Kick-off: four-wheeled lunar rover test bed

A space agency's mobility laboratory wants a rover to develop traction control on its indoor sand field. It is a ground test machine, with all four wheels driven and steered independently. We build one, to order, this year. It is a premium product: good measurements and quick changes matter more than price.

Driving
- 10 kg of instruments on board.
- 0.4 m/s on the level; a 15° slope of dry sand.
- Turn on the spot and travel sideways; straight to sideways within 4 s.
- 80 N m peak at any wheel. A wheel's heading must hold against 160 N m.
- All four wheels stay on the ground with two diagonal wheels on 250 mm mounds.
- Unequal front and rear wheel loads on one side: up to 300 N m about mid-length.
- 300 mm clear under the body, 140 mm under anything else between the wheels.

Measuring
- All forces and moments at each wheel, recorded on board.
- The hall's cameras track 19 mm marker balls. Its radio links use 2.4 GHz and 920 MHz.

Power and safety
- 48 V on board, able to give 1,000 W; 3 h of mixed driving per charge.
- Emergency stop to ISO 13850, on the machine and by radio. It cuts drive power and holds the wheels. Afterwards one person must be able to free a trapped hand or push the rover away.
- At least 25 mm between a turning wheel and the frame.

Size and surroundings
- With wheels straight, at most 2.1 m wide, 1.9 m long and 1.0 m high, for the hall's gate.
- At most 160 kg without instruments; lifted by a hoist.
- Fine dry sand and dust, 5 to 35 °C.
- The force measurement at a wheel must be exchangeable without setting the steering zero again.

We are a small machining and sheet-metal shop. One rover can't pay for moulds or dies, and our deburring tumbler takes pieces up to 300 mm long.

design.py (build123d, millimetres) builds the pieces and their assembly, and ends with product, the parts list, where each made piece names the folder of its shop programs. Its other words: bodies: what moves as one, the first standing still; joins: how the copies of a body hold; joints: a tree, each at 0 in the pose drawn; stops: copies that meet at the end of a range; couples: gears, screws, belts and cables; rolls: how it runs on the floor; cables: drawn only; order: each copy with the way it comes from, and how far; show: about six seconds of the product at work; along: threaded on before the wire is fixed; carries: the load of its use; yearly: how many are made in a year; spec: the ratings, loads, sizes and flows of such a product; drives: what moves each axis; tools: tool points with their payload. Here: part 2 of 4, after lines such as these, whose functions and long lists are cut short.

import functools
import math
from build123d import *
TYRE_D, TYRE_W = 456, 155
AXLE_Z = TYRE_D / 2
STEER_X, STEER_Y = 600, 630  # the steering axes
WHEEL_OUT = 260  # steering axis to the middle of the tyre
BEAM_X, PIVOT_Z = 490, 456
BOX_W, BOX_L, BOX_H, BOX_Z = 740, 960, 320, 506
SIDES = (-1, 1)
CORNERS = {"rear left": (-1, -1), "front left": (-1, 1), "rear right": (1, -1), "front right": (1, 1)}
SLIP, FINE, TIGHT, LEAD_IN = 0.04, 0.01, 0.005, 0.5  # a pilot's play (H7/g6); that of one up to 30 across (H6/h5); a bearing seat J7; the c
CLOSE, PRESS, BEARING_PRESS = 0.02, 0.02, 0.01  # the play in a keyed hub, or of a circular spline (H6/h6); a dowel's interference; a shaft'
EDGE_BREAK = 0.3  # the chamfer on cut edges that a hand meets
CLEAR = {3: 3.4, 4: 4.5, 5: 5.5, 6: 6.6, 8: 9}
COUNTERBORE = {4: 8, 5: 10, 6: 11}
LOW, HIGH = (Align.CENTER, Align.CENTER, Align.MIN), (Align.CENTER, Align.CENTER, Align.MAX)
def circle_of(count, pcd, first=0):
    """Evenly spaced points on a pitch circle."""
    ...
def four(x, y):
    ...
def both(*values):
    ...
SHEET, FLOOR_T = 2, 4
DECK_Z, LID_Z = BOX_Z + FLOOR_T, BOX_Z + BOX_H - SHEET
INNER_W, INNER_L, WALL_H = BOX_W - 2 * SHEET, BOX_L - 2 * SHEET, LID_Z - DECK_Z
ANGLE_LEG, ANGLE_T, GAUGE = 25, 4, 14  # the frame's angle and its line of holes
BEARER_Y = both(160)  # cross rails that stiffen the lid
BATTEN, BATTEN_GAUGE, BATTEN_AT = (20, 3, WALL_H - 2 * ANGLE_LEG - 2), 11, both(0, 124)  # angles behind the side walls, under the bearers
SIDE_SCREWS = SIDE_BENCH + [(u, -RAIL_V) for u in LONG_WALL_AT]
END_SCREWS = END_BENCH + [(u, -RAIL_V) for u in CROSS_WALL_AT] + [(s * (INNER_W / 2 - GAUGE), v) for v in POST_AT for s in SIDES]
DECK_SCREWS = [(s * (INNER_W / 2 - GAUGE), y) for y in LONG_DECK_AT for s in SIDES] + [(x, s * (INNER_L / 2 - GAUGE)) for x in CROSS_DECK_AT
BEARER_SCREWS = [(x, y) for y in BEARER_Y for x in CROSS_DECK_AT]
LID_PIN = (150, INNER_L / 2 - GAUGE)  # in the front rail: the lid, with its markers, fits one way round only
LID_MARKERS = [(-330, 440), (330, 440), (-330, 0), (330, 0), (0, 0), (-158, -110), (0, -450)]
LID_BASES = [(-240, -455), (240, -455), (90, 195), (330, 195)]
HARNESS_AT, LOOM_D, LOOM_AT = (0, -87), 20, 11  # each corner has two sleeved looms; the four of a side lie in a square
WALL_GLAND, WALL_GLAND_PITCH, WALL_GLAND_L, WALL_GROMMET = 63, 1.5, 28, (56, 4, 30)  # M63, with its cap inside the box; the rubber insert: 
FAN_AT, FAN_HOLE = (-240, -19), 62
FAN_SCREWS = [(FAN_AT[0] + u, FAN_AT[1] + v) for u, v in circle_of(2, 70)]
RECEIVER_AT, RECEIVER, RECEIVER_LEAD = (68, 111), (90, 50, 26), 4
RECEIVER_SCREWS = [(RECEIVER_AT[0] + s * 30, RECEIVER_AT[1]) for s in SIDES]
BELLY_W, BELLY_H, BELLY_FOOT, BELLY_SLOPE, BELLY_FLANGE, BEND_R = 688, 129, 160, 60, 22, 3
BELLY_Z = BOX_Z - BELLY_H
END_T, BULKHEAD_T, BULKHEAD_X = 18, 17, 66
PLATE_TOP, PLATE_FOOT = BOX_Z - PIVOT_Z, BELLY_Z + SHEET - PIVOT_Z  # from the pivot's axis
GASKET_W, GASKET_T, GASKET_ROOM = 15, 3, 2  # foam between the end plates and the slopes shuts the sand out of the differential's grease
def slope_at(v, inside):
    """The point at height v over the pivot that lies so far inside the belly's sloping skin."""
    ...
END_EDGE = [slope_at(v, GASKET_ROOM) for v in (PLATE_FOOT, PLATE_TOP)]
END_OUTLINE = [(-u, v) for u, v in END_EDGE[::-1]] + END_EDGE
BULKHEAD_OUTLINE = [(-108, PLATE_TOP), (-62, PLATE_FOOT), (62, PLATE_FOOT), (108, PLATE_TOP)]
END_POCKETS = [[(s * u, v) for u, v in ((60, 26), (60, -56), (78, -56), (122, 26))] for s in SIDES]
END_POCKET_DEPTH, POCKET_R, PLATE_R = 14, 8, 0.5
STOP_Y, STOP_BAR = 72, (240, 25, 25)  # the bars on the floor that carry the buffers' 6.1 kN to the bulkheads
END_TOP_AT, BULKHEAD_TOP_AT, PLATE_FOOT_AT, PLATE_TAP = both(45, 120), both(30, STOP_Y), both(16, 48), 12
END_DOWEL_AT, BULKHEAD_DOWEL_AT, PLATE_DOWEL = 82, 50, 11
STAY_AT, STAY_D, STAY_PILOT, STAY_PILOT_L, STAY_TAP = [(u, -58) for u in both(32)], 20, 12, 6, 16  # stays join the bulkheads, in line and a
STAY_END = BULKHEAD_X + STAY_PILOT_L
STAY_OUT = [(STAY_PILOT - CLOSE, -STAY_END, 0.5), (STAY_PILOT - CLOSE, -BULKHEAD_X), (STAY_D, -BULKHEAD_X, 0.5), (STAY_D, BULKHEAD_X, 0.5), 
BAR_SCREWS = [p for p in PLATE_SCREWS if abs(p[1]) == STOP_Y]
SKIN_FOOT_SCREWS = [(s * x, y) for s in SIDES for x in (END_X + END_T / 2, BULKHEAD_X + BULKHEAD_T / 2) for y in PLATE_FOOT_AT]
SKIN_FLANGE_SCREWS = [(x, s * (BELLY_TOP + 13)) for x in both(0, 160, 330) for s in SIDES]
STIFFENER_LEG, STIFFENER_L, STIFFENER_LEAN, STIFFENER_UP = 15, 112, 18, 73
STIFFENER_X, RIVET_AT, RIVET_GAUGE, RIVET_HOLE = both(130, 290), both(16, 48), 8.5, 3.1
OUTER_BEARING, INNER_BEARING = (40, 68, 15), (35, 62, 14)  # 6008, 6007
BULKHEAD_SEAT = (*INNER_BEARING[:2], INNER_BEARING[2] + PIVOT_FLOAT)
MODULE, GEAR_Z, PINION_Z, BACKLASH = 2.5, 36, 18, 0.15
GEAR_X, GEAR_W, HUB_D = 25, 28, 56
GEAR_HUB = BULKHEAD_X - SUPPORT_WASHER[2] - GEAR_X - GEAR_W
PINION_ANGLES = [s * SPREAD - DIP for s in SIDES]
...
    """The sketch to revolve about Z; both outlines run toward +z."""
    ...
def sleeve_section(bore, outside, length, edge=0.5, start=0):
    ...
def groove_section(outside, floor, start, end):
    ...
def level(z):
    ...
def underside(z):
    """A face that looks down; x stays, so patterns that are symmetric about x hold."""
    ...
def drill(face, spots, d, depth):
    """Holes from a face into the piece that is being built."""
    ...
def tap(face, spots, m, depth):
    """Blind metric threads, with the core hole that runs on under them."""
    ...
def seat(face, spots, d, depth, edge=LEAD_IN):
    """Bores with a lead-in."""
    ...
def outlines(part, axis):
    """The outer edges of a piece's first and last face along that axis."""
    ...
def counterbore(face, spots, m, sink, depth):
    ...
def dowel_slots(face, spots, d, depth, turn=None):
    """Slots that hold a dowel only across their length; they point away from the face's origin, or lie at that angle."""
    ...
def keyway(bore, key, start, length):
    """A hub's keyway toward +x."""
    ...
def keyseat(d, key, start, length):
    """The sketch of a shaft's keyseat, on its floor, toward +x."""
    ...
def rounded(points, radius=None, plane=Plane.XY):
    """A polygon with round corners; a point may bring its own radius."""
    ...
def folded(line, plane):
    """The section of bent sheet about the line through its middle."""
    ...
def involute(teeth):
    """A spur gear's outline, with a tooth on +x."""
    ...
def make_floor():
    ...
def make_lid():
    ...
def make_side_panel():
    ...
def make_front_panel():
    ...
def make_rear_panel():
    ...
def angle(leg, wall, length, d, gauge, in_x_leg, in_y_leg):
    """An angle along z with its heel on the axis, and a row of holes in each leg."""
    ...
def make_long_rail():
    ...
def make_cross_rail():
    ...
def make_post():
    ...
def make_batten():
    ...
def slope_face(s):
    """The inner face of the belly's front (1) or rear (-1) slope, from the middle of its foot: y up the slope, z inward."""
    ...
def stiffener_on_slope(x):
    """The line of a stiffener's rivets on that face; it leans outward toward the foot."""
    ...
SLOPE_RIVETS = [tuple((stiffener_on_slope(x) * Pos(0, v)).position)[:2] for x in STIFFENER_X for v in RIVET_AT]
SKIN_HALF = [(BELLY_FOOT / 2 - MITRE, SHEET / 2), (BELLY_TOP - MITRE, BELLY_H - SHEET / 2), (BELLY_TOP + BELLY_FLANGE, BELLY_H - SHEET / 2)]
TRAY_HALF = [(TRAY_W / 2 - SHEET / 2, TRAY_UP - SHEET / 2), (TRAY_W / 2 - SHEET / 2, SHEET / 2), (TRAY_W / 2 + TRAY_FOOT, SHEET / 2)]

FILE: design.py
STRAP_HALF = [(STRAP_IN + SHEET / 2, STRAP_H + SHEET / 2), (STRAP_IN + SHEET / 2, SHEET / 2), (STRAP_IN + SHEET + STRAP_FOOT, SHEET / 2)]
LIP_HALF = [(LIP_IN + SHEET / 2, TRAY_UP - SHEET / 2), (LIP_IN + SHEET / 2, TRAY_UP + LIP_H)]


def whole(half):
    return [(-u, v) for u, v in half[::-1]] + half


def make_belly_skin():
    with BuildPart() as part:
        extrude(folded(whole(SKIN_HALF), Plane.YZ), BELLY_W / 2, both=True)
        chamfer([edge for edge in outlines(part, Axis.X) + outlines(part, Axis.Y) if edge.length > SHEET + FINE], EDGE_BREAK)
        drill(level(SHEET), SKIN_FOOT_SCREWS, CLEAR[4], SHEET)
        drill(level(BELLY_H), SKIN_FLANGE_SCREWS, CLEAR[4], SHEET)
        for s in SIDES:
            drill(slope_face(s), SLOPE_RIVETS, RIVET_HOLE, SHEET)
    return part.part


def make_stiffener():
    return angle(STIFFENER_LEG, SHEET, STIFFENER_L, RIVET_HOLE, RIVET_GAUGE, RIVET_AT, [])


def plate_edge_holes(thickness, top_at, dowel_at):
    top = Plane((0, PLATE_TOP, thickness / 2), (1, 0, 0), (0, 1, 0))
    tap(top, [(u, 0) for u in top_at], 6, PLATE_TAP + 2)
    drill(top, [(dowel_at, 0)], 6 - PRESS, PLATE_DOWEL)
    tap(Plane((0, PLATE_FOOT, thickness / 2), (1, 0, 0), (0, -1, 0)), [(u, 0) for u in PLATE_FOOT_AT], 4, PLATE_TAP - 2)


def web_holes(thickness, screws):
    """The belly webs meet the face at z = 0"""
    counterbore(level(thickness), screws, 6, thickness - TRUSS_GRIP, thickness)
    drill(level(PIN_ROOM), TRUSS_DOWELS, PIN[0], PIN_ROOM)


def make_end_plate():
    """z runs outboard; the pivot is the origin."""
    with BuildPart() as part:
        extrude(rounded(END_OUTLINE, PLATE_R), END_T, dir=(0, 0, 1))
        seat(level(END_T), [(0, 0)], OUTER_BEARING[1] - TIGHT, OUTER_BEARING[2])
        drill(level(END_T), [(0, 0)], OUTER_BEARING[1] - 6, END_T)
        for pocket in END_POCKETS:
            extrude(rounded(pocket, POCKET_R), END_POCKET_DEPTH, dir=(0, 0, 1), mode=Mode.SUBTRACT)
        plate_edge_holes(END_T, END_TOP_AT, END_DOWEL_AT)
        web_holes(END_T, TRUSS_END_SCREWS)
    return part.part


def make_bulkhead():
    """z runs inboard. Bush seats on both sides make left and right the same piece"""
    with BuildPart() as part:
        extrude(rounded(BULKHEAD_OUTLINE, PLATE_R), BULKHEAD_T, dir=(0, 0, 1))
        seat(level(BULKHEAD_T), [(0, 0)], BULKHEAD_SEAT[1] - TIGHT, BULKHEAD_SEAT[2])
        drill(level(BULKHEAD_T), [(0, 0)], INNER_BEARING[1] - 6, BULKHEAD_T)
        seat(level(BULKHEAD_T), BUSH_SEATS, BUSH_D, BULKHEAD_T)
        seat(level(BULKHEAD_T), STAY_AT, STAY_PILOT, STAY_PILOT_L + 1)
        drill(level(BULKHEAD_T), STAY_AT, CLEAR[6], BULKHEAD_T)
        plate_edge_holes(BULKHEAD_T, BULKHEAD_TOP_AT, BULKHEAD_DOWEL_AT)
        web_holes(BULKHEAD_T, TRUSS_FOOT_SCREWS)
    return part.part


def make_belly_web():
    """x runs outboard from the middle of the rover, and y up from the pivot's axis."""
    with BuildPart() as part:
        extrude(rounded(TRUSS_OUTLINE), TRUSS_T, dir=(0, 0, 1))
        extrude(rounded(TRUSS_WINDOW, POCKET_R), TRUSS_T, dir=(0, 0, 1), mode=Mode.SUBTRACT)
        for x, way, screws in TRUSS_ENDS:
            end = Plane((x, 0, TRUSS_T / 2), (0, 1, 0), (way, 0, 0))
            tap(end, [(v, 0) for v in screws], 6, TRUSS_TAP)
            drill(end, [(TRUSS_DOWEL_AT, 0)], PIN[0] - PRESS, PIN_IN)
    return part.part


def make_stay():
    with BuildPart() as part:
        revolve(half_section(STAY_OUT), Axis.Z)
        for face in (level(STAY_END), underside(-STAY_END)):
            tap(face, [(0, 0)], 6, STAY_TAP)
    return part.part


def make_pivot_shaft():
    with BuildPart() as part:
        revolve(half_section(PIVOT_SHAFT_OUT, [(SHAFT_BORE, SHAFT_FROM), (SHAFT_BORE, SHAFT_TO)]), Axis.Z)
        for start in (SHAFT_SEAT_FROM - RELIEF_W, SHAFT_SEAT_TO):  # thread reliefs
            revolve(half_section([(NUT_D, start), (NUT_D, start + RELIEF_W)], [(RELIEF_D, start), (RELIEF_D, start + RELIEF_W)]), Axis.Z, mode=Mode.SUBTRACT)
        for start, length in KEYSEATS:
            extrude(keyseat(SEAT_D, PIVOT_KEY, start, length), PIVOT_KEY[1], mode=Mode.SUBTRACT)
    return part.part


GEAR_BLANK = [(MODULE * (GEAR_Z + 2), 0), (MODULE * (GEAR_Z + 2), GEAR_W), (HUB_D + 2, GEAR_W), (HUB_D, GEAR_W + 1), (HUB_D, GEAR_W + GEAR_HUB, 0.5)]
GEAR_BORE = [(SEAT_D, 0, 0.8), (SEAT_D, GEAR_W + GEAR_HUB, 0.8)]
PINION_BLANK = [(JOURNAL_D - 0.05, -PINION_END, 0.8), (JOURNAL_D - 0.05, -PINION_TO), (BUSH_D, -PINION_TO, 0.3), (BUSH_D, PINION_FROM), (MODULE * (PINION_Z + 2), PINION_FROM),
                (MODULE * (PINION_Z + 2), PINION_TO), (JOURNAL_D - 0.05, PINION_TO), (JOURNAL_D - 0.05, PINION_END, 0.8)]


def make_side_gear():
    with BuildPart() as part:
        extrude(involute(GEAR_Z), GEAR_W)
        Hole(HUB_D / 2)
        revolve(half_section([(GEAR_BLANK[2][0], 0), *GEAR_BLANK[2:]], GEAR_BORE), Axis.Z)
        keyway(SEAT_D, PIVOT_KEY, 0, GEAR_W + GEAR_HUB)
    return part.part


def make_pinion():
    with BuildPart() as part:
        extrude(level(PINION_FROM) * involute(PINION_Z), PINION_TO - PINION_FROM)
        revolve(half_section([*PINION_BLANK[:3], (BUSH_D, PINION_TO), *PINION_BLANK[-2:]]), Axis.Z)
    return part.part


def make_stop_bar():
    with BuildPart() as part:
        Box(*STOP_BAR, align=LOW)
        drill(level(STOP_BAR[2]), [(x, 0) for x, y in BAR_SCREWS if y > 0], CLEAR[6], STOP_BAR[2])
        drill(level(STOP_BAR[2]), [(x, 0) for x, y in BUFFERS if y > 0], 8, STOP_BAR[2])
    return part.part


def make_stop_lever():
    """z runs outboard, along the hub that takes the key. The arms lie along x."""
    with BuildPart() as part:
        extrude(rounded(LEVER_OUTLINE), LEVER_T, dir=(0, 0, 1))
        Cylinder(HUB_D / 2, LEVER_L, align=LOW)
        for face in (level(LEVER_L), underside(0)):
            seat(face, [(0, 0)], SEAT_D, LEVER_L)
        keyway(SEAT_D, PIVOT_KEY, 0, LEVER_L)
    return part.part


# ================================================================ rockers
def make_rocker_hub():
    with BuildPart() as part:
        revolve(half_section(ROCKER_HUB_OUT, ROCKER_HUB_IN), Axis.Z)
        drill(level(HUB_L - HUB_PILOT_L), HUB_SCREWS, CLEAR[8], HUB_FLANGE_T)
        dowel_slots(level(HUB_L - HUB_PILOT_L), HUB_DOWELS, HUB_DOWEL[0], HUB_FLANGE_T)
        keyway(SEAT_D, PIVOT_KEY, 0, HUB_L)
    return part.part


PIVOT_PLATE_OUTLINE = [(i * u, i * v, r) for i in SIDES for u, v, r in (
    (PIVOT_PLATE[0] / 2, -PIVOT_PLATE[1] / 2, 6), (PIVOT_PLATE[0] / 2, PIVOT_PLATE[1] / 2, 6), (62, PIVOT_PLATE[1] / 2, 20), (30, HUB_FLANGE_D / 2 + 1, 20), (-30, HUB_FLANGE_D / 2 + 1, 20), (-62, PIVOT_PLATE[1] / 2, 20))]


def make_pivot_plate():
    with BuildPart() as part:
        top = level(PIVOT_PLATE[2])
        extrude(rounded(PIVOT_PLATE_OUTLINE), PIVOT_PLATE[2], dir=(0, 0, 1))
        chamfer(outlines(part, Axis.Z), EDGE_BREAK)
        seat(underside(0), [(0, 0)], HUB_PILOT, PIVOT_PLATE[2])
        drill(top, HUB_SCREWS + [(u, 0) for u in ACCESS_AT], 8, PIVOT_PLATE[2])
        drill(top, [(u, 0) for u in BEAM_DOWEL_AT], 6 - PRESS, PIVOT_PLATE[2])
        drill(top, HUB_DOWELS, HUB_DOWEL[0] - PRESS, PIVOT_PLATE[2])
    return part.part


def make_beam():
    """Along y, with the outer face toward +x."""
    outer, inner, ends = Plane.YZ.offset(BEAM_W / 2), Plane((-BEAM_W / 2, 0, 0), (0, 1, 0), (-1, 0, 0)), both(STEER_Y)
    with BuildPart() as part:
        with BuildSketch(Plane.XZ):
            RectangleRounded(BEAM_W, BEAM_H, BEAM_R)
            Rectangle(BEAM_W - 2 * BEAM_WALL, BEAM_H - 2 * BEAM_WALL, mode=Mode.SUBTRACT)
        extrude(amount=BEAM_L / 2, both=True)
        chamfer(part.edges().group_by(Axis.Y)[0] + part.edges().group_by(Axis.Y)[-1], EDGE_BREAK)
        with BuildSketch(outer):
            SlotOverall(*HARNESS_SLOT)
        extrude(amount=-BEAM_WALL, mode=Mode.SUBTRACT)
        seat(outer, [(y, 0) for y in ACCESS_AT], ACCESS_D, BEAM_WALL, EDGE_BREAK)
        drill(outer, [(y + u, v) for y in ends for u, v in CORNER_BOLTS], CLEAR[8], BEAM_WALL)
        seat(inner, [(y + u, v) for y in ends for u, v in CORNER_BOLTS], WASHER_ROOM, BEAM_WALL, EDGE_BREAK)
        seat(inner, [(y, 0) for y in ends], BEAM_PORT, BEAM_WALL, EDGE_BREAK)
        drill(outer, OUTER_DOWEL_HOLES, 6, BEAM_WALL)
        dowel_slots(outer, OUTER_DOWEL_SLOTS, 6, BEAM_WALL, 0)
        drill(inner, [(y, 0) for y in ACCESS_AT], CLEAR[8], BEAM_WALL)
        drill(inner, [INNER_DOWEL_HOLE], 6, BEAM_WALL)
        dowel_slots(inner, [INNER_DOWEL_SLOT], 6, BEAM_WALL)
        drill(level(BEAM_H / 2), [(0, y) for y in ends], CLEAR[8], BEAM_WALL)
        drill(underside(-BEAM_H / 2), [(0, y) for y in both(DROP_AT)], DROP_D, BEAM_WALL)
    return part.part


def make_beam_doubler():
    """Spreads the pull of the beam's screws over the tube's whole depth."""
    with BuildPart() as part:
        Box(*DOUBLER, align=LOW)
        drill(level(DOUBLER[2]), [(u, 0) for u in ACCESS_AT], CLEAR[8], DOUBLER[2])
        drill(level(DOUBLER[2]), [(u, 0) for u in BEAM_DOWEL_AT], DOWEL_ROOM, DOUBLER[2])
    return part.part


def make_beam_sleeve():
    with BuildPart() as part:
        revolve(half_section(BEAM_SLEEVE_OUT, BEAM_SLEEVE_IN), Axis.Z)
    return part.part


def make_beam_insert():
    """Backs the tube's outer wall and keeps its section square; the harness runs through it. The origin is on the tube's axis."""
    front = Plane.YZ.offset(INSERT_FRONT)
    with BuildPart() as part:
        with BuildSketch(front):
            with Locations((0, INSERT_PLAY / 2)):
                RectangleRounded(*INSERT[1:], INSERT_R)
        extrude(amount=-INSERT[0])
        faces = part.faces().sort_by(Axis.X)
        chamfer(faces[0].edges() + faces[-1].edges(), INSERT_EDGE)
        drill(Plane.XZ.offset(INSERT[1] / 2), [(0, 0)], INSERT_BORE, INSERT[1])
        drill(Plane.YZ, [(0, 0)], INSERT_PORT, -INSERT_BACK)
        drill(front, CORNER_BOLTS, CLEAR[8], INSERT[0])
        drill(front, CORNER_DOWELS, DOWEL_ROOM, 5)
        drill(level(INSERT_TOP), [(0, 0)], 8, INSERT_TOP)
    return part.part


def make_cable_guide():
    """y is up, and z runs out of the beam."""
    with BuildPart() as part:
        with BuildSketch():
            RectangleRounded(INSERT[0], INSERT[2], 2)
            SlotOverall(*GUIDE_SLOT, rotation=90, mode=Mode.SUBTRACT)
        extrude(amount=GUIDE_T)
        fillet(part.faces().sort_by(Axis.Z)[-1].inner_wires()[0].edges(), 4)
        with BuildSketch():  # the saddle
            with Locations((0, -TIE_DOWN)):
                Circle(TIE_D / 2)
            with Locations((0, -LOOM_DOWN)):
                Rectangle(SADDLE_W, TIE_D, align=(Align.CENTER, Align.MAX), mode=Mode.INTERSECT)
                Circle(LOOM_D / 2, mode=Mode.SUBTRACT)
        extrude(amount=GUIDE_T + SADDLE_L)
    return part.part


# ================================================================ corner module
def reducer_seats(face, seats, spline_screws, flange_screws):
    """The seats of housing, circular spline and motor flange, and their screws' holes"""
    (pilot, pilot_depth), (spline, spline_depth), (room, web) = seats
    seat(face, [(0, 0)], pilot, pilot_depth)
    seat(face.offset(-pilot_depth), [(0, 0)], spline, spline_depth - pilot_depth)
    seat(Plane(face.offset(-web).origin, face.x_dir, -face.z_dir), [(0, 0)], room, web)
    drill(face, spline_screws, CLEAR[4], web)
    drill(face, flange_screws, 4, web)


def make_motor_flange():
    """The heads of the circular spline's screws stand in its wide holes."""
    with BuildPart() as part:
        revolve(half_section(MOTOR_FLANGE_OUT, MOTOR_FLANGE_IN), Axis.Z)
        drill(level(WAVE_ROOM), MOTOR_SCREWS, CLEAR[3], WAVE_ROOM)
        drill(level(0), FLANGE_SCREWS, CLEAR[4], FLANGE_T)
        drill(level(0), SPLINE_SCREWS, COUNTERBORE[4], FLANGE_T)
    return part.part


def make_steering_flange():
    """Its rim is notched for the heads of the housing's screws"""
    with BuildPart() as part:
        revolve(half_section(STEER_FLANGE_OUT, STEER_FLANGE_IN), Axis.Z)
        drill(level(DISH_AT), MOTOR_SCREWS, CLEAR[3], DISH_AT)
        drill(level(0), STEER_FLANGE_SCREWS, CLEAR[4], FLANGE_T)
        drill(level(0), STEER_SCREWS, COUNTERBORE[4], FLANGE_T)
    return part.part

def make_steering_bracket():
    """The origin is the steering axis on the underside; x runs outboard."""
    back, floor_top = Plane((BRACKET_BACK, 0, BEAM_H / 2), (0, 1, 0), (1, 0, 0)).rotated((0, 0, 180)), level(STEER_FACE)
    with BuildPart() as part:
        with BuildSketch(Plane.XZ):
            Polygon((BRACKET_BACK, 0), (BRACKET_TIP, 0), (BRACKET_TIP, BRACKET_TIP_H), (BRACKET_BACK, BEAM_H), align=None)
        extrude(amount=BRACKET_W / 2, both=True)
        with BuildSketch(floor_top):
            with Locations(((BRACKET_POCKET[0] + BRACKET_POCKET[1]) / 2, 0)):
                RectangleRounded(BRACKET_POCKET[1] - BRACKET_POCKET[0], 2 * BRACKET_POCKET[2], POCKET_R)
        extrude(amount=BEAM_H, mode=Mode.SUBTRACT)
        reducer_seats(underside(0), BRACKET_SEATS, STEER_SCREWS, STEER_FLANGE_SCREWS)
        drill(underside(SPLINE_TOP), [STEER_DOWEL], DOWEL_D - PRESS, DOWEL_HOLE)
        for s in SIDES:
            tap(Plane((BRACKET_CLIP[0], s * BRACKET_W / 2, BRACKET_CLIP[1]), (0, 0, 1), (0, s, 0)), [(0, 0)], 5, CLIP_TAP)
        drill(back, [p for p in CORNER_BOLTS if p[1] > 0], 8, BRACKET_POCKET[0] - BRACKET_BACK + 1)
        tap(back, [p for p in CORNER_BOLTS if p[1] < 0], 8, BRACKET_TAP)
        drill(back, CORNER_DOWELS, 6 - PRESS, BRACKET_DOWEL)
    return part.part


def make_steering_housing():
    flat = Plane((-HEAD_FLAT, 0, READ_Z), (0, 1, 0), (-1, 0, 0))
    with BuildPart() as part:
        revolve(half_section(STEER_HOUSING_OUT, STEER_HOUSING_IN), Axis.Z)
        revolve(groove_section(STEER_PILOT, *STEER_GROOVE), Axis.Z, mode=Mode.SUBTRACT)
        tap(level(SPLINE_FOOT), STEER_SCREWS, 4, STEER_TAP)
        dowel_slots(level(SPLINE_FOOT), [STEER_DOWEL], DOWEL_D, DOWEL_HOLE)
        tap(underside(HOUSING_FOOT), STEER_CAP_SCREWS, 4, STEER_TAP)
        drill(underside(HOUSING_FOOT), [STEER_DOWEL], DOWEL_D - PRESS, DOWEL_HOLE)
        with BuildSketch(flat):  # the read head's seat
            Rectangle(BRACKET_W, 2 * STEER_FLANGE_T)
        extrude(amount=BRACKET_W / 2 - HEAD_FLAT, mode=Mode.SUBTRACT)
        with BuildSketch(flat):
            SlotOverall(*HEAD_SLOT)
        extrude(amount=-STEER_REACH - 1, mode=Mode.SUBTRACT)
        tap(flat, HEAD_SCREWS, 3, HEAD_TAP)
    return part.part


def make_steering_cap():
    """It centres on the bearing's outer ring, and holds the seal."""
    with BuildPart() as part:
        revolve(half_section(STEER_CAP_OUT, STEER_CAP_IN), Axis.Z)
        with BuildSketch(level(LUG_FOOT)):  # two stop lugs stay of the skirt
            Circle(BRACKET_W / 2)
            with Locations((0, LUG_FROM + LUG_W / 2)):
                Rectangle(BRACKET_W, LUG_W, mode=Mode.SUBTRACT)
        extrude(amount=STEER_FOOT - LUG_FOOT, mode=Mode.SUBTRACT)
        counterbore(underside(STEER_FOOT), STEER_CAP_SCREWS, 4, CAP_SINK, STEER_CAP_TOP - STEER_FOOT)
        dowel_slots(level(STEER_CAP_TOP), [STEER_DOWEL], DOWEL_D, DOWEL_HOLE)
    return part.part


def stop_pin_axis(hand):
    """From the steering axis, with z along the stop pin of a left-hand (1) or right-hand (-1) hub."""
    return Plane((0, 0, STOP_PIN_Z), (0, 0, 1), (*circle_of(1, 2, -90 - hand * STOP_PIN_ANGLE)[0], 0))


def make_steering_hub():
    with BuildPart() as part:
        revolve(half_section(STEER_HUB_OUT), Axis.Z)
        revolve(groove_section(ROLLER[0], HUB_RELIEF[0], ROLLER_TOP - HUB_RELIEF[1], ROLLER_TOP), Axis.Z, mode=Mode.SUBTRACT)
        drill(underside(STEER_HUB_OUT[0][1]), [(0, 0)], *HUB_HOLLOW)
        tap(level(FLEX_FOOT), STEER_FLEX_SCREWS, 6, STEER_FLEX_TAP)
        drill(level(HUB_DECK), SENSOR_UPPER, 5, HUB_DECK - SENSOR_TOP)
        drill(level(SENSOR_TOP + DOWEL_HOLE), [(0, SENSOR_DOWEL)], DOWEL_D - PRESS, DOWEL_HOLE)
        for hand in SIDES:
            drill(stop_pin_axis(hand).offset(SENSOR_D / 2), [(0, 0)], STOP_PIN[0] - PRESS, SENSOR_D / 2 - STOP_PIN_FROM)
    return part.part


def make_steering_nut():
    with BuildPart() as part:
        revolve(half_section(STEER_NUT_OUT, STEER_NUT_IN), Axis.Z)
        drill(level(FLEX_FOOT), NUT_HOLES, *NUT_HOLE)  # for the pin spanner
    return part.part


def make_sensor_plate():
    """It has the outline of the knuckle's top; the origin is the steering axis on its underside."""
    top, foot = level(SENSOR_PLATE_T), level(PIN_ROOM)
    with BuildPart() as part:
        with Locations(((KNUCKLE_BACK + KNUCKLE_FACE) / 2, 0)):
            Box(KNUCKLE_FACE - KNUCKLE_BACK, 2 * KNUCKLE_R, SENSOR_PLATE_T, align=LOW)
        seat(top, [(0, 0)], SENSOR_PILOTS[1], SENSOR_PLATE_T)
        counterbore(top, SENSOR_PLATE_SCREWS, 6, SINK[6], SENSOR_PLATE_T)
        counterbore(underside(0), SENSOR_LOWER, 5, SINK[5], SENSOR_PLATE_T)
        drill(top, SENSOR_PLATE_DOWELS[:1], DOWEL_D - PRESS, DOWEL_HOLE)
        drill(foot, SENSOR_PLATE_PINS[:1], PIN[0], PIN_ROOM)
        dowel_slots(foot, SENSOR_PLATE_PINS[1:], PIN[0], PIN_ROOM, 90)
    return part.part


def knuckle_face(station):
    """Looks outboard, with its x downward, as the wheel drive's own frame has it."""
    return Plane((station, 0, 0), (0, 0, -1), (1, 0, 0))


def make_knuckle():
    """The origin is where the steering axis meets the axle; x runs outboard."""
    face, top = knuckle_face(KNUCKLE_FACE), level(KNUCKLE_TOP)
    with BuildPart() as part:
        with BuildSketch(Plane.YZ.offset(KNUCKLE_BACK)):
            Circle(KNUCKLE_R)
            Rectangle(2 * KNUCKLE_R, KNUCKLE_TOP, align=(Align.CENTER, Align.MIN))
        extrude(amount=KNUCKLE_FACE - KNUCKLE_BACK)
        with BuildSketch(Plane.XZ):
            Polygon((KNUCKLE_BACK, KNUCKLE_TOP - KNUCKLE_LAND), (KNUCKLE_BACK, -KNUCKLE_R), (KNUCKLE_HEEL, -KNUCKLE_R), align=None)
        extrude(amount=KNUCKLE_R + 1, both=True, mode=Mode.SUBTRACT)
        drill(knuckle_face(DRIVE_FACE), [(0, 0)], KNUCKLE_BORE, DRIVE_FACE - KNUCKLE_BACK)
        reducer_seats(face, KNUCKLE_SEATS, SPLINE_SCREWS, FLANGE_SCREWS)
        drill(face, DRIVE_SCREWS, CLEAR[5], WEB_T)
        drill(knuckle_face(DRIVE_SEAT), [DRIVE_DOWEL], DOWEL_D - PRESS, DOWEL_HOLE)
        with BuildSketch(top):
            RectangleRounded(*KNUCKLE_WELL[:2], POCKET_R)
        extrude(amount=-KNUCKLE_WELL[2], mode=Mode.SUBTRACT)
        with BuildSketch(top):
            with Locations(*[(0, y) for y in both((KNUCKLE_WELL[1] - KNUCKLE_WELL_SIDES[0]) / 2)]):
                RectangleRounded(KNUCKLE_WELL[0], KNUCKLE_WELL_SIDES[0], POCKET_R)
        extrude(amount=-KNUCKLE_WELL_SIDES[1], mode=Mode.SUBTRACT)
        tap(top, SENSOR_PLATE_SCREWS, 6, KNUCKLE_TAP)
        drill(top, SENSOR_PLATE_PINS, PIN[0] - PRESS, PIN_IN)
        for s in SIDES:
            tap(Plane((CLIP_X, s * KNUCKLE_R, 0), (0, 0, 1), (0, s, 0)), [(z, 0) for z in CLIP_SCREW_Z], 5, CLIP_TAP)
    return part.part


def make_drive_housing():
    with BuildPart() as part:
        revolve(half_section(DRIVE_HOUSING_OUT, DRIVE_HOUSING_IN), Axis.Z)
        for d, start, end in RECESSES:
            drill(level(end), [(0, 0)], d, end - start)
        tap(underside(DRIVE_SEAT), DRIVE_SCREWS, 5, HOUSING_TAP)
        dowel_slots(underside(DRIVE_SEAT), [DRIVE_DOWEL], DOWEL_D, DOWEL_HOLE)
        tap(level(NECK_END), CAP_SCREWS, 4, CAP_TAP)
    return part.part


def make_seal_cap():
    with BuildPart() as part:
        revolve(half_section(SEAL_CAP_OUT, SEAL_CAP_IN), Axis.Z)
        counterbore(level(NECK_END + CAP_T), CAP_SCREWS, 4, CAP_SINK, CAP_T)
    return part.part


def make_axle():
    with BuildPart() as part:
        revolve(half_section(AXLE_OUT), Axis.Z)
        drill(underside(AXLE_OUT[0][1]), [(0, 0)], *AXLE_HOLLOW)
        with BuildSketch(level(AXLE_FROM)):
            Circle(AXLE_GROOVE[1] / 2)
            Circle(AXLE_GROOVE[0] / 2, mode=Mode.SUBTRACT)
        extrude(amount=AXLE_GROOVE[2], mode=Mode.SUBTRACT)
        tap(underside(AXLE_FROM), FLEX_SCREWS, 5, FLEX_TAP)
        tap(level(AXLE_TO), [(0, 0)], 8, AXLE_TAP)
        extrude(keyseat(AXLE_BEARING[0], AXLE_KEY, *AXLE_KEYSEAT), AXLE_KEY[1], mode=Mode.SUBTRACT)
    return part.part


INNER_SPACER, OUTER_SPACER = (AXLE_BEARING[0] + 0.1, 32, SPACER_L), (45, AXLE_BEARING[1] - 0.1, SPACER_L)
SEAL_SLEEVE = (AXLE_BEARING[0] + SLIP, AXLE_SEAL[0], HUB_AT - CAP_AT)


def sleeve(bore, outside, length, edge=0.5):
    with BuildPart() as part:
        revolve(sleeve_section(bore, outside, length, edge), Axis.Z)
    return part.part


def make_inner_spacer():
    return sleeve(*INNER_SPACER)


def make_outer_spacer():
    return sleeve(*OUTER_SPACER)


def make_seal_sleeve():
    return sleeve(*SEAL_SLEEVE, 0.8)


def make_wheel_hub():
    with BuildPart() as part:
        revolve(half_section(WHEEL_HUB_OUT, WHEEL_HUB_IN), Axis.Z)
        tap(level(HUB_TO), WHEEL_SCREWS, 6, WHEEL_TAP)
        keyway(AXLE_BEARING[0], AXLE_KEY, HUB_AT, END_WASHER_AT - HUB_AT)
    return part.part


# ================================================================ wheel
def make_hub_disc():
    with BuildPart() as part:
        revolve(half_section(HUB_DISC_OUT, HUB_DISC_IN), Axis.Z)
        drill(level(WHEEL_OUT - RIM_T), RIM_BOLTS, 8, WHEEL_OUT - RIM_T - DISC_FROM)
        drill(level(WHEEL_OUT - RIM_T), DISC_HOLES, DISC_HOLE_D, WHEEL_OUT - RIM_T - DISC_FROM)
        drill(level(WHEEL_OUT - RIM_T), DISC_PINHOLES, DISC_PINHOLE_D, WHEEL_OUT - RIM_T - DISC_FROM)
        counterbore(level(DISC_TO), WHEEL_SCREWS, 6, DISC_SINK, DISC_TO - HUB_TO)
    return part.part


def make_rim():
    with BuildPart() as part:
        revolve(rounded(RIM_SECTION + [(r, -z, corner) for r, z, corner in RIM_SECTION[::-1]], plane=Plane.XZ), Axis.Z)
        drill(level(RIM_T), RIM_BOLTS, CLEAR[8], 2 * RIM_T)
        drill(level(SHELF_Z), [VALVE_AT], VALVE_HOLE, RIM_T)
    return part.part


def make_tyre():
    r, w = TYRE_D / 2, TYRE_W / 2
    with BuildPart() as part:
        with BuildSketch(Plane.XZ):
            with BuildLine():
                Polyline((133, 44), (SEAT_TOE, 44), (SEAT_R - 0.6, RIM_HALF - 4), (SEAT_R + 4, RIM_HALF), (FLANGE_R + 1, RIM_HALF))  # the bead is squeezed onto its seat
                Spline((FLANGE_R + 1, RIM_HALF), (145, 65), (160, w - 4), (181, w), (201, w - 2.5), (r - 14, w - 7))
                ThreePointArc((r - 14, w - 7), (r - 6.5, w - 13), (r - 3, w - 23))
                ThreePointArc((r - 3, w - 23), (r - 0.8, 25), (r, 0))
                Line((r, 0), (r - 11, 0))
                Spline((r - 11, 0), (r - 14, 48), (r - 25, w - 11), (181, w - 5), (157, w - 12), (133, 44))
            make_face()
            with Locations((r, RIB_AT[1])):  # the shoulder's groove
                Rectangle(2 * TREAD_DEPTH + 2, 3, mode=Mode.SUBTRACT)
            mirror(about=Plane.XZ)
        revolve(axis=Axis.Z)
        grooves = []
        for s in SIDES:
            zigzag = [Rot(0, 0, 180 * (k + 0.6 * s) / TREAD_PITCHES) * Pos(r, 0, s * (RIB_AT[0] - ZIGZAG * (-1) ** k)) * Rot(90, 0, 0) * Face.make_rect(2 * TREAD_DEPTH, 3) for k in range(2 * TREAD_PITCHES + 1)]
            add([Solid.make_loft([face.outer_wire() for face in half], ruled=True) for half in (zigzag[:TREAD_PITCHES + 1], zigzag[TREAD_PITCHES:])], mode=Mode.SUBTRACT)
            across = Pos(r, 0, s * sum(RIB_AT) / 2) * Rot(22, 0, 0) * Box(2 * TREAD_DEPTH - 1, 3, 32.5, mode=Mode.PRIVATE)
            shoulder = Pos(r - 2, 0, s * 56) * Rot(0, -s * 15, 0) * Box(13, 3, 38, mode=Mode.PRIVATE)
            sipe = Pos(r - 3, 0, s * 61) * Rot(0, -s * 20, 0) * Box(11, 1.5, 26, mode=Mode.PRIVATE)
            for groove, lag in ((across, 0.15 * s), (shoulder, 0.45 * s), (sipe, 0.95 * s)):
                grooves += [Rot(0, 0, 360 * (k + lag) / TREAD_PITCHES) * groove for k in range(TREAD_PITCHES)]
        add(grooves, mode=Mode.SUBTRACT)
    return part.part


# ================================================================ battery tray and boards
def make_battery_tray():
    with BuildPart() as part:
        extrude(folded(whole(TRAY_HALF), Plane.YZ), TRAY_L / 2, both=True)
        extrude(folded(whole(LIP_HALF), Plane.XZ), LIP_W / 2, both=True)
        drill(level(SHEET), TRAY_SCREWS, CLEAR[4], SHEET)
        drill(level(TRAY_UP), STRAP_SCREWS, CLINCH_HOLE, SHEET)
    return part.part


def make_battery_strap():
    with BuildPart() as part:
        extrude(folded(whole(STRAP_HALF), Plane.YZ), STRAP_W / 2, both=True)
        drill(level(SHEET), [(0, y) for _, y in STRAP_SCREWS[:2]], CLEAR[4], SHEET)
    return part.part


def board(size):
    with BuildPart() as part:
        Box(*size, BOARD_T, align=LOW)
        drill(level(BOARD_T), BOARD_HOLES[size], 3.2, BOARD_T)
    return part.part


def make_power_board():
    return board(POWER_BOARD)


def make_stop_board():
    return board(STOP_BOARD)


# ================================================================ bought parts
def lathe_part(outside, inside=None):
    with BuildPart() as part:
        revolve(half_section(outside, inside), Axis.Z)
    return part.part


def socket(across_flats, top, depth):
    with BuildSketch(level(top - depth)) as sketch:
        RegularPolygon(across_flats / 2, 6, major_radius=False)
    return sketch.sketch


@functools.cache
def make_cap_screw(m, length):
    head, key = {3: (5.5, 2.5), 4: (7, 3), 5: (8.5, 4), 6: (10, 5), 8: (13, 6)}[m]
    with BuildPart() as part:
        revolve(half_section([(m, -length, 0.1 * m), (m, 0), (head, 0), (head, m, 0.1 * m)]), Axis.Z)
        extrude(socket(key, m, 0.55 * m), m, mode=Mode.SUBTRACT)
    return part.part


@functools.cache
def make_button_screw(length):
    with BuildPart() as part:
        revolve(half_section([(4, -length, 0.4), (4, 0), (7.6, 0), (7.6, 0.4), (6.2, 1.4), (3.6, 2.2)]), Axis.Z)
        extrude(socket(2.5, 2.2, 1.4), 2, mode=Mode.SUBTRACT)
    return part.part


def make_nut(m, across_flats, height):
    with BuildPart() as part:
        extrude(socket(across_flats, 0, 0), height)
        Hole(m / 2)
    return part.part


def make_locknut():
    with BuildPart() as part:
        revolve(sleeve_section(NUT_D, 45, NUT_T), Axis.Z)
        with PolarLocations(22.5, 4):
            Box(4, 5, NUT_T, align=LOW, mode=Mode.SUBTRACT)
    return part.part


def make_dowel(d, length):
    return lathe_part([(d, 0, 0.1 * d), (d, length, 0.1 * d)])


def make_rivet():
    return lathe_part([(2, -5.8), (4.4, -5), (5.2, -4), (3, -4), (3, 0), (5.2, 0), (4.4, 1), (2, 1.8)])


def make_key(key, length):
    """Lies on its seat's floor, along x."""
    with BuildPart() as part:
        with BuildSketch():
            SlotOverall(length, key[0])
        extrude(amount=key[1])
    return part.part


def make_o_ring(bore, cord):
    with BuildPart() as part:
        Torus((bore + cord) / 2, cord / 2)
    return part.part


def make_lip_seal(bore, outside, width):
    return lathe_part([(outside + 0.25, 0), (outside + 0.25, width, 0.3)], [(outside - 2, 0), (outside - 2, width - 1.2), (bore + 2.4, width - 1.2), (bore + 1.6, 0.8), (bore - 0.3, 1.4), (bore + 0.6, width)])


def make_bearing_ring(size, outer):
    bore, outside, width = size
    split = (bore + outside) / 2
    return sleeve(split + 0.4, outside, width, 0.6) if outer else sleeve(bore, split, width, 0.6)


def make_bush():
    return lathe_part([(28, -BUSH_FLANGE), (28, 0), (BUSH_D + 2 * PRESS, 0), (BUSH_D + 2 * PRESS, BULKHEAD_T, 0.5)], [(JOURNAL_D, -BUSH_FLANGE, 0.6), (JOURNAL_D, BULKHEAD_T, 0.3)])


def make_buffer():
    return lathe_part([(BUFFER_D, -BUFFER_H, 2), (BUFFER_D, 0), (8, 0), (8, 14, 0.8)])


def make_circular_spline(d, flex_d, start, thickness, holes, hole_d):
    with BuildPart() as part:
        revolve(sleeve_section(flex_d + 0.4, d - CLOSE, thickness, 0.5, start), Axis.Z)
        drill(level(start + thickness), holes, hole_d, thickness)
    return part.part


def make_flexspline(d, start, end, boss_d, bore, screws, m):
    boss = end - FLEX_BOSS_T
    with BuildPart() as part:
        revolve(half_section([(d, start + 0.3), (d, boss + 0.8, 0.4), (boss_d, boss + 0.8), (boss_d, end)], [(d - 1.6, start + 0.3), (d - 1.6, boss), (bore, boss), (bore, end, 0.6)]), Axis.Z)
        drill(level(end), screws, CLEAR[m], FLEX_BOSS_T)
    return part.part


def flatted(d, start):
    """The section of a shaft with one flat."""
    with BuildSketch(level(start)) as sketch:
        Circle(d / 2)
        with Locations((d / 2 - MOTOR_SHAFT / 2 + SHAFT_FLAT, 0)):
            Rectangle(d, d, align=(Align.MIN, Align.CENTER), mode=Mode.SUBTRACT)
    return sketch.sketch


def make_wave_generator(flex_d, hub, start, end):
    with BuildPart() as part:
        revolve(half_section([(18, hub), (18, start + 0.7), (flex_d - 2, start + 0.7, 0.5), (flex_d - 2, end, 0.5)]), Axis.Z)
        extrude(flatted(MOTOR_SHAFT + 0.02, hub), end - hub, mode=Mode.SUBTRACT)
    return part.part


def make_gearhead(length):
    with BuildPart() as part:
        revolve(half_section([(MOTOR_D, -length, 0.4), (MOTOR_D, 0, 0.5), (MOTOR_PILOT - FINE, 0), (MOTOR_PILOT - FINE, 3, 0.4)]), Axis.Z)
        drill(level(3), [(0, 0)], 10.2, 18)
        drill(level(0), MOTOR_SCREWS, 3, 6)
    return part.part


def make_gearhead_shaft(shoulder, end):
    with BuildPart() as part:
        revolve(half_section([(10, -14.8), (10, shoulder)]), Axis.Z)
        extrude(flatted(MOTOR_SHAFT, shoulder), end - shoulder - 0.3)
        drill(level(end), [(0, 0)], 4, 10)
    return part.part


def make_motor_can(length, plug):
    """A motor, brake or encoder behind the gearhead, from z = 0 back, with its plug toward +x."""
    with BuildPart() as part:
        revolve(half_section([(MOTOR_D, -length, 0.6), (MOTOR_D, 0, 0.4)]), Axis.Z)
        with Locations((0, 0, PLUG_FROM_END - length)):
            Box(PLUG_TOP, plug + 1, plug + 1, align=(Align.MIN, Align.CENTER, Align.CENTER))
    return part.part


SENSOR_PLUG_Z, SENSOR_PLUG = SENSOR_FOOT + 22, SENSOR_D / 2 + 10


def make_force_sensor():
    """Its plug looks toward +y; it has dowel slots for both ways round."""
    with BuildPart() as part:
        revolve(half_section([(SENSOR_PILOTS[1] - SLIP, SENSOR_FOOT - 3, 0.5), (SENSOR_PILOTS[1] - SLIP, SENSOR_FOOT), (SENSOR_D, SENSOR_FOOT, 0.5), (SENSOR_D, SENSOR_TOP - 10),
                              (SENSOR_D - 3, SENSOR_TOP - 10), (SENSOR_D - 3, SENSOR_TOP - 9), (SENSOR_D, SENSOR_TOP - 9), (SENSOR_D, SENSOR_TOP, 0.5)]), Axis.Z)
        with Locations(Location((0, SENSOR_D / 2 - 2, SENSOR_PLUG_Z), (-90, 0, 0))):
            Cylinder(5.5, SENSOR_PLUG - SENSOR_D / 2 + 2, align=LOW)
        drill(level(SENSOR_TOP), [(0, 0)], SENSOR_PILOTS[0], 3)
        counterbore(underside(SENSOR_FOOT), SENSOR_UPPER, 5, SENSOR_SINK, SENSOR_TOP - SENSOR_FOOT)
        drill(underside(SENSOR_FOOT), SENSOR_LOWER, 5, SENSOR_TAP)
        dowel_slots(level(SENSOR_TOP), circle_of(2, 2 * SENSOR_DOWEL, 90), DOWEL_D, DOWEL_HOLE)
        dowel_slots(level(SENSOR_FOOT + DOWEL_HOLE), SENSOR_PLATE_DOWELS, DOWEL_D, DOWEL_HOLE)
    return part.part


FAN_DEPTH = 22


def make_read_head(reach):
    """The origin is on the flange's seat; the blade points to -z, and is wide along the ring's track."""
    with BuildPart() as part:
        with BuildSketch():
            SlotOverall(*HEAD_BLADE)
        extrude(amount=-reach)
        Box(*HEAD_FLANGE, align=LOW)
        Cylinder(3.5, HEAD_OUT, align=LOW)
        drill(level(HEAD_FLANGE[2]), HEAD_SCREWS, CLEAR[3], HEAD_FLANGE[2])
    return part.part


def make_gasket():
    """A foam strip on the end plate's sloping edge, trimmed flush at both ends."""
    with BuildPart() as part:
        with BuildSketch():
            Polygon(*[slope_at(v, GASKET_ROOM - GASKET_T) for v in (PLATE_FOOT, PLATE_TOP)], *END_EDGE[::-1], align=None)
        extrude(amount=GASKET_W / 2, both=True)
    return part.part


def make_cable_clip():
    """DIN 3016, rubber-lined; its screw is the origin, and the loom runs along x."""
    with BuildPart() as part:
        with BuildSketch(Plane.YZ):
            with Locations((CLIP_OFF, 0)):
                Rectangle(CLIP_OFF + CLIP_W / 2, CLIP_T, align=(Align.MAX, Align.MIN))
            with Locations((CLIP_OFF, LOOM_D / 2 + CLIP_T)):
                Circle(LOOM_D / 2 + CLIP_T)
                Circle(LOOM_D / 2, mode=Mode.SUBTRACT)
        extrude(amount=CLIP_W / 2, both=True)
        drill(level(CLIP_T), [(0, 0)], CLEAR[5], CLIP_T)
    return part.part


def make_cable_tie():
    with BuildPart() as part:
        Cylinder(TIE_D / 2 + 1.2, TIE_W, align=LOW)
        with Locations((0, -TIE_D / 2 - 2.5, TIE_W / 2)):
            Box(7, 5, TIE_W + 2)
        Hole(TIE_D / 2)
    return part.part

def make_eye_bolt():
    """JIS B 1168 M8."""
    with BuildPart() as part:
        revolve(half_section([(8, -15, 0.8), (8, 0), (16, 0), (16, 3), (10, 7)]), Axis.Z)
        with Locations(Location((0, 0, 19), (0, 90, 0))):
            Torus(13.2, 3.2)
    return part.part


def make_valve():
    """TR412, with its cap."""
    return lathe_part([(16, -RIM_T - 4, 1), (16, -RIM_T), (VALVE_HOLE + 0.3, -RIM_T), (VALVE_HOLE + 0.3, 0), (14, 0), (14, 2), (8, 14), (7.6, 18), (9.5, 18), (9.5, 29, 1)])


def make_marker():
    with BuildPart() as part:
        Cylinder(9, 2, align=LOW)
        Cylinder(3.5, 8, align=LOW)
        with Locations((0, 0, 14.5)):
            Sphere(9.5)
    return part.part


def make_grommet(length, width, wall, bore, spots=((0, 0),), lip=2.5):
    """For a hole of that length and width in a wall from z = 0 down; it closes round a cable at each spot."""
    with BuildPart() as part:
        for grow, start, height in ((0, -wall, wall), (2 * lip, 0, lip), (2.4, -wall - 1.5, 1.5)):
            with BuildSketch(level(start)):
                SlotOverall(length + grow, width + grow) if length > width else Circle((width + grow) / 2)
            extrude(amount=height)
        drill(level(lip), spots, bore, wall + lip + 1.5)
    return part.part


LOOMS, GLAND_THROAT, GLAND_NUT, GLAND_CAP_FROM = four(LOOM_AT, LOOM_AT), WALL_GROMMET[0] - 4, (WALL_GLAND, 72, 6), 16


def make_wall_gland():
    """Split, so that the looms go in with their plugs on; z = 0 is the wall's outer face."""
    across, start, _ = WALL_GROMMET
    return lathe_part([(WALL_GLAND, -WALL_GLAND_L, 1), (WALL_GLAND, 0), (68, 0), (68, 3, 1)], [(across, -WALL_GLAND_L), (across, -start), (GLAND_THROAT, -start), (GLAND_THROAT, 3, 1)])


def make_gland_cap():
    end = WALL_GROMMET[2] - 0.5  # it is screwed down on the insert
    return lathe_part([(70, -end - 3, 1.5), (70, -GLAND_CAP_FROM, 0.5)], [(GLAND_THROAT, -end - 3, 1), (GLAND_THROAT, -end), (WALL_GLAND, -end), (WALL_GLAND, -GLAND_CAP_FROM, 0.5)])


def make_wall_grommet():
    """The gland's slit insert: squeezed, it grips the four looms and seals round them."""
    across, start, end = WALL_GROMMET
    with BuildPart() as part:
        revolve(half_section([(across, -end), (across, -start, 0.5)]), Axis.Z)
        drill(level(-start), LOOMS, LOOM_D, end - start)
    return part.part


BEHIND_PANEL = 36


def panel_part(front, thread=22, behind=BEHIND_PANEL):
    """A round part with a threaded neck; z = 0 is the panel's face."""
    revolve(half_section([(thread - 2, -behind, 0.5), (thread - 2, -14), (thread, -14), (thread, 0), *front]), Axis.Z)


def make_stop_button():
    with BuildPart() as part:
        panel_part([(29, 0), (29, 6), (20, 8), (20, 14), (32, 14), (32, 22), (26, 26), (12, 28)])
    return part.part


def make_lamp():
    with BuildPart() as part:
        panel_part([(31, 0), (31, 5), (26, 6), (26, 11), (21, 14), (10, 15.5)])
    return part.part


def make_release_button():
    """Its cap lies inside its ring, so that a knock doesn't lift the brakes."""
    with BuildPart() as part:
        panel_part([(30, 0), (30, 6, 0.5), (23, 6), (23, 5)])
    return part.part


def make_data_socket():
    """With its screw cap and the cap's strap."""
    with BuildPart() as part:
        panel_part([(33, 0), (33, 4), (27, 4), (27, 15, 2)])
        with BuildSketch(level(2)):
            with Locations((0, -22)):
                SlotOverall(26, 12, rotation=90)
                SlotOverall(19, 5, rotation=90, mode=Mode.SUBTRACT)
        extrude(amount=8)
    return part.part


def make_power_socket():
    with BuildPart() as part:
        panel_part([(25, 0), (25, 9), (30, 9), (30, 22, 1.5)])
        with BuildSketch():
            RectangleRounded(33, 33, 3)
        extrude(amount=3)
    return part.part


def make_toggle():
    with BuildPart() as part:
        panel_part([(17, 0), (17, 3), (12, 3), (12, 10, 1)], 12)
        with Locations(Location((0, 0, 8), (-15, 0, 0))):
            Cone(2, 3, 20, align=LOW)
    return part.part


def make_aerial(d, reach, height):
    """A swivel dipole on its bulkhead socket."""
    with BuildPart() as part:
        revolve(half_section([(6.35, -12), (6.35, 0), (10, 0), (10, reach + 5, 1)]), Axis.Z)
        with Locations(Location((0, 0, reach), (-90, 0, 0))):
            Cylinder(4.5, 56, align=LOW)
        with Locations(Location((0, 55, reach), (-90, 0, 0))):
            Cone(d / 2, d / 2 - 0.5, height - 55, align=LOW)
        fillet(part.edges().sort_by(Axis.Y)[-1], 3)
    return part.part


def make_receiver():
    """The radio stop, with its whip; its lead leaves toward -x."""
    with BuildPart() as part:
        with BuildSketch():
            RectangleRounded(*RECEIVER[:2], 5)
        extrude(amount=RECEIVER[2])
        chamfer(part.edges().group_by(Axis.Z)[-1], 2)
        with Locations((20, 0, RECEIVER[2])):
            Box(18, 16, 2, mode=Mode.SUBTRACT)
        drill(level(RECEIVER[2]), [(x, y) for x in both(0, RECEIVER[0] / 2 - 7) for y in both(RECEIVER[1] / 2 - 6)], 4, 2)  # its cover's screws
        with Locations(Location((6, RECEIVER[1] / 2, 14), (-90, 0, 0))):
            Cylinder(6, 8, align=LOW)
            Cylinder(3, 72, align=LOW)
        with Locations(Location((-RECEIVER[0] / 2, 0, 18), (0, -90, 0))):
            Cylinder(5, 6, align=LOW)
        drill(underside(0), [(x - RECEIVER_AT[0], 0) for x, _ in RECEIVER_SCREWS], 4, 8)
    return part.part


def make_fan():
    """A round filter fan; its motor reaches through the wall."""
    with BuildPart() as part:
        revolve(half_section([(FAN_HOLE - 1, -FAN_DEPTH), (FAN_HOLE - 1, 0), (78, 0), (78, 16, 2)]), Axis.Z)
        for d in (26, 40, 54):
            revolve(sleeve_section(d - 6, d, 4, 0.3, 13), Axis.Z, mode=Mode.SUBTRACT)
        drill(underside(0), [(x - FAN_AT[0], 0) for x, _ in FAN_SCREWS], 3, 8)
    return part.part


def sockets_of(name):
    length, _, _, count = CASES[name]
    return [((k - (count - 1) / 2) * min(length / count, 24), 0) for k in range(count)]


def keyed_sockets(face, spots):
    with Locations(face), Locations(*spots):
        Box(*SOCKET, align=LOW)
        with Locations((0, SOCKET[1] / 2, 0)):
            Box(4, 3, SOCKET[2], align=LOW)


def make_case(name, pitch=None):
    """A bought electronic unit: on two ears, or with two threads in its back for a wall."""
    length, width, height, _ = CASES[name]
    with BuildPart() as part:
        with BuildSketch():
            RectangleRounded(length, width, 3)
        extrude(amount=height)
        keyed_sockets(level(height), sockets_of(name))
        if pitch:
            drill(underside(0), circle_of(2, pitch), 4, 8)
        else:
            Box(length + 2 * EAR, width - 8, EAR_T, align=LOW)
            drill(level(EAR_T), circle_of(2, length + EAR), CLEAR[4], EAR_T)
    return part.part


BATTERY_SOCKETS = [(x, -60) for x in (-45, -15, 15, 45)]


def make_battery():
    with BuildPart() as part:
        Box(*BATTERY, align=LOW)
        fillet(part.edges(), 4)
        keyed_sockets(level(BATTERY[2]), BATTERY_SOCKETS)
    return part.part


def make_vent_filter():
    with BuildPart() as part:
        Box(*VENT_FILTER, align=LOW)
    return part.part


def make_pad():
    with BuildPart() as part:
        Box(*PAD, align=HIGH)
    return part.part


def make_board_spacer():
    with BuildPart() as part:
        extrude(socket(5.5, 0, 0), BOARD_UP)
        Cylinder(1.5, FLOOR_T, align=HIGH)
        drill(level(BOARD_UP), [(0, 0)], 3, 7)
    return part.part


def make_clinch_nut():
    return lathe_part([(5.4, -0.9), (5.4, 0), (7.9, 0), (7.9, 2)], [(4, -0.9), (4, 2)])


# ================================================================ places
def frame(origin, x, z):
    return Location(Plane(origin, x, z))


def on(frames, spots=((0, 0),), z=0, flip=False):
    """Places at those spots of each frame; flip turns the piece over."""
    return [f * Pos(u, v, z) * Rot(180 * flip, 0, 0) for f in frames for u, v in spots]


HERE = [Location()]
WALL_Z = DECK_Z + WALL_H / 2
# Walls have x along the box's x or y and y up, so z looks to -y (ends) or +x (sides); their origin is the face toward -z.
REAR, FRONT = frame((0, -INNER_L / 2, WALL_Z), (1, 0, 0), (0, -1, 0)), frame((0, BOX_L / 2, WALL_Z), (1, 0, 0), (0, -1, 0))
LEFT, RIGHT = frame((-BOX_W / 2, 0, WALL_Z), (0, 1, 0), (1, 0, 0)), frame((INNER_W / 2, 0, WALL_Z), (0, 1, 0), (1, 0, 0))


def on_sides(spots, inside=False):
    return on([LEFT], spots, SHEET * inside, not inside) + on([RIGHT], spots, SHEET * (not inside), inside)


def rail(heel, inward, up):
    return frame(heel, inward, Vector(inward).cross(Vector(up)))


# Along each pivot: z outboard from the middle of the rover, x level. The keys lie toward the rear.
PIVOTS = [frame((0, 0, PIVOT_Z), (0, -1, 0), (s, 0, 0)) for s in SIDES]
PLATES = [frame((0, 0, PIVOT_Z), (0, s, 0), (s, 0, 0)) for s in SIDES]
PINIONS = [frame((0, y, PIVOT_Z + z), (0, *circle_of(1, 2, a * (1 + GEAR_Z / PINION_Z) + 180 / PINION_Z)[0]), (s, 0, 0)) for s, a, (y, z) in zip(SIDES, PINION_ANGLES, PINION_AT)]
BUSHES = [frame((s * BULKHEAD_X, y, PIVOT_Z + z), (0, 1, 0), (s, 0, 0)) for s in SIDES for y, z in PINION_AT]
TRUSSES = [frame((0, y, PIVOT_Z), (s, 0, 0), (0, -s, 0)) * Pos(0, 0, -TRUSS_T / 2) for s in SIDES for y in (s * u for u in TRUSS_Y)]
STIFFENERS = [Pos(0, 0, BELLY_Z) * slope_face(s) * stiffener_on_slope(x) for s in SIDES for x in STIFFENER_X]
BEAMS = [frame((s * BEAM_X, 0, PIVOT_Z), (s, 0, 0), (0, 0, 1)) for s in SIDES]
BEAM_FACES = [b * Location(Plane.YZ) for b in BEAMS]
BEAM_ENDS = [frame((sx * BEAM_X, sy * STEER_Y, PIVOT_Z), (sx, 0, 0), (0, 0, 1)) for sx, sy in CORNERS.values()]
END_FACES = [b * Location(Plane.YZ) for b in BEAM_ENDS]
STEERS = [frame((sx * STEER_X, sy * STEER_Y, BRACKET_Z), (sx, 0, 0), (0, 0, 1)) for sx, sy in CORNERS.values()]
KNUCKLES = on(STEERS, z=AXLE_Z - BRACKET_Z)
AXLES = [k * Location(knuckle_face(0)) for k in KNUCKLES]
SENSOR_PLATES = on(KNUCKLES, z=KNUCKLE_TOP)
STEER_SETS, DRIVE_SETS = on(STEERS, z=STEER_FACE, flip=True), on(AXLES, z=DRIVE_FACE)
GENERATOR_ENDS = on(STEER_SETS, z=STEER_WAVE_TO) + on(DRIVE_SETS, z=WAVE_TO)
STEER_MOTORS = [frame((sx * STEER_X, sy * STEER_Y, BRACKET_Z + STEER_FACE), (0, -sy, 0), (0, 0, -1)) for sx, sy in CORNERS.values()]
DRIVE_MOTORS = [frame((sx * (STEER_X + DRIVE_FACE), sy * STEER_Y, AXLE_Z), (0, sy, 0), (sx, 0, 0)) for sx, sy in CORNERS.values()]
STEER_CANS = [[m * Pos(0, 0, -sum(STEER_MOTOR_L[:n])) for n in (1, 2, 3)] for m in STEER_MOTORS]
DRIVE_CANS = [[m * Pos(0, 0, -sum(DRIVE_MOTOR_L[:n])) * Rot(0, 0, sx * sy * PLUG_UP) for n in (1, 2, 3)] for m, (sx, sy) in zip(DRIVE_MOTORS, CORNERS.values())]
SENSORS = [frame((sx * STEER_X, sy * STEER_Y, BRACKET_Z), (sy, 0, 0), (0, 0, 1)) for sx, sy in CORNERS.values()]
WHEELS = on(AXLES, z=WHEEL_OUT)
HEADS = [f * frame((-HEAD_FLAT, 0, READ_Z), (0, 1, 0), (-1, 0, 0)) for f in STEERS] + [Pos(*spot, DECK_Z) * Rot(0, 0, 90) for spot in ROCKER_HEADS]
GUIDES = [frame((sx * BEAM_X, sy * (BEAM_L / 2 - GUIDE_T), PIVOT_Z), (-sy, 0, 0), (0, sy, 0)) for sx, sy in CORNERS.values()]
CLIPS = [frame((sx * (STEER_X + CLIP_X), sy * (STEER_Y + KNUCKLE_R), AXLE_Z + z), (s * sy, 0, 0), (0, sy, 0)) for sx, sy in CORNERS.values() for s, z in zip(SIDES, CLIP_SCREW_Z)]
CLIPS += [frame((sx * (STEER_X + BRACKET_CLIP[0]), sy * (STEER_Y - BRACKET_W / 2), BRACKET_Z + BRACKET_CLIP[1]), (0, 0, -sx * sy), (0, -sy, 0)) for sx, sy in CORNERS.values()]


def keys(frames, d, key, start, length):
    return [f * frame((d / 2 - key[2], 0, start + length / 2), (0, 0, 1), (1, 0, 0)) for f in frames]


def stands(name):
    return on(HERE, STANDS[name], DECK_Z)


def copies(piece, places):
    return [place * piece for place in places]


if __name__ == "__main__":
    assembly = Compound(children=[
        Pos(0, 0, BOX_Z) * make_floor(),  # Floor-1
        Pos(0, 0, LID_Z) * make_lid(),  # Lid-1
        *copies(make_side_panel(), [LEFT, RIGHT]),  # Side panel
        FRONT * make_front_panel(),  # Front panel-1
        REAR * make_rear_panel(),  # Rear panel-1
        *copies(make_long_rail(), [rail((s * INNER_W / 2, 0, z), (-s, 0, 0), (0, 0, up)) for z, up in ((DECK_Z, 1), (LID_Z, -1)) for s in SIDES]),  # Long rail
        *copies(make_cross_rail(), [rail((0, s * INNER_L / 2, z), (0, -s, 0), (0, 0, up)) for z, up in ((DECK_Z, 1), (LID_Z, -1)) for s in SIDES]),  # Cross rail
        *copies(make_cross_rail(), [rail((0, y - GAUGE, LID_Z), (0, 1, 0), (0, 0, -1)) for y in BEARER_Y]),  # Cross rail
        *copies(make_post(), [rail((sx * INNER_W / 2, sy * INNER_L / 2, WALL_Z), (-sx, 0, 0), (0, -sy, 0)) for sx, sy in CORNERS.values()]),  # Post
        *copies(make_batten(), [rail((s * INNER_W / 2, y - BATTEN_GAUGE, WALL_Z), (0, 1, 0), (-s, 0, 0)) for s in SIDES for y in BEARER_Y]),  # Batten
        Pos(*LID_PIN, LID_Z - 6) * make_dowel(DOWEL_D, DOWEL_L),  # Lid pin-1
        *copies(make_button_screw(6), on_sides(SIDE_SCREWS) + on([FRONT], END_SCREWS, flip=True) + on([REAR], END_SCREWS, SHEET)),  # Panel screw
        *copies(make_button_screw(6), on(HERE, DECK_SCREWS + BEARER_SCREWS, LID_Z + SHEET)),  # Lid screw
        *copies(make_button_screw(8), on(HERE, DECK_SCREWS, BOX_Z, True)),  # Floor screw
        *copies(make_marker(), on(HERE, LID_MARKERS, LID_Z + SHEET) + on(STEERS, z=STEER_FACE + sum(STEER_MOTOR_L))),  # Marker
        *copies(lathe_part([(24, 0), (24, 3), (12, 4), (12, 9, 1)]), on(HERE, LID_BASES, LID_Z + SHEET)),  # Marker base
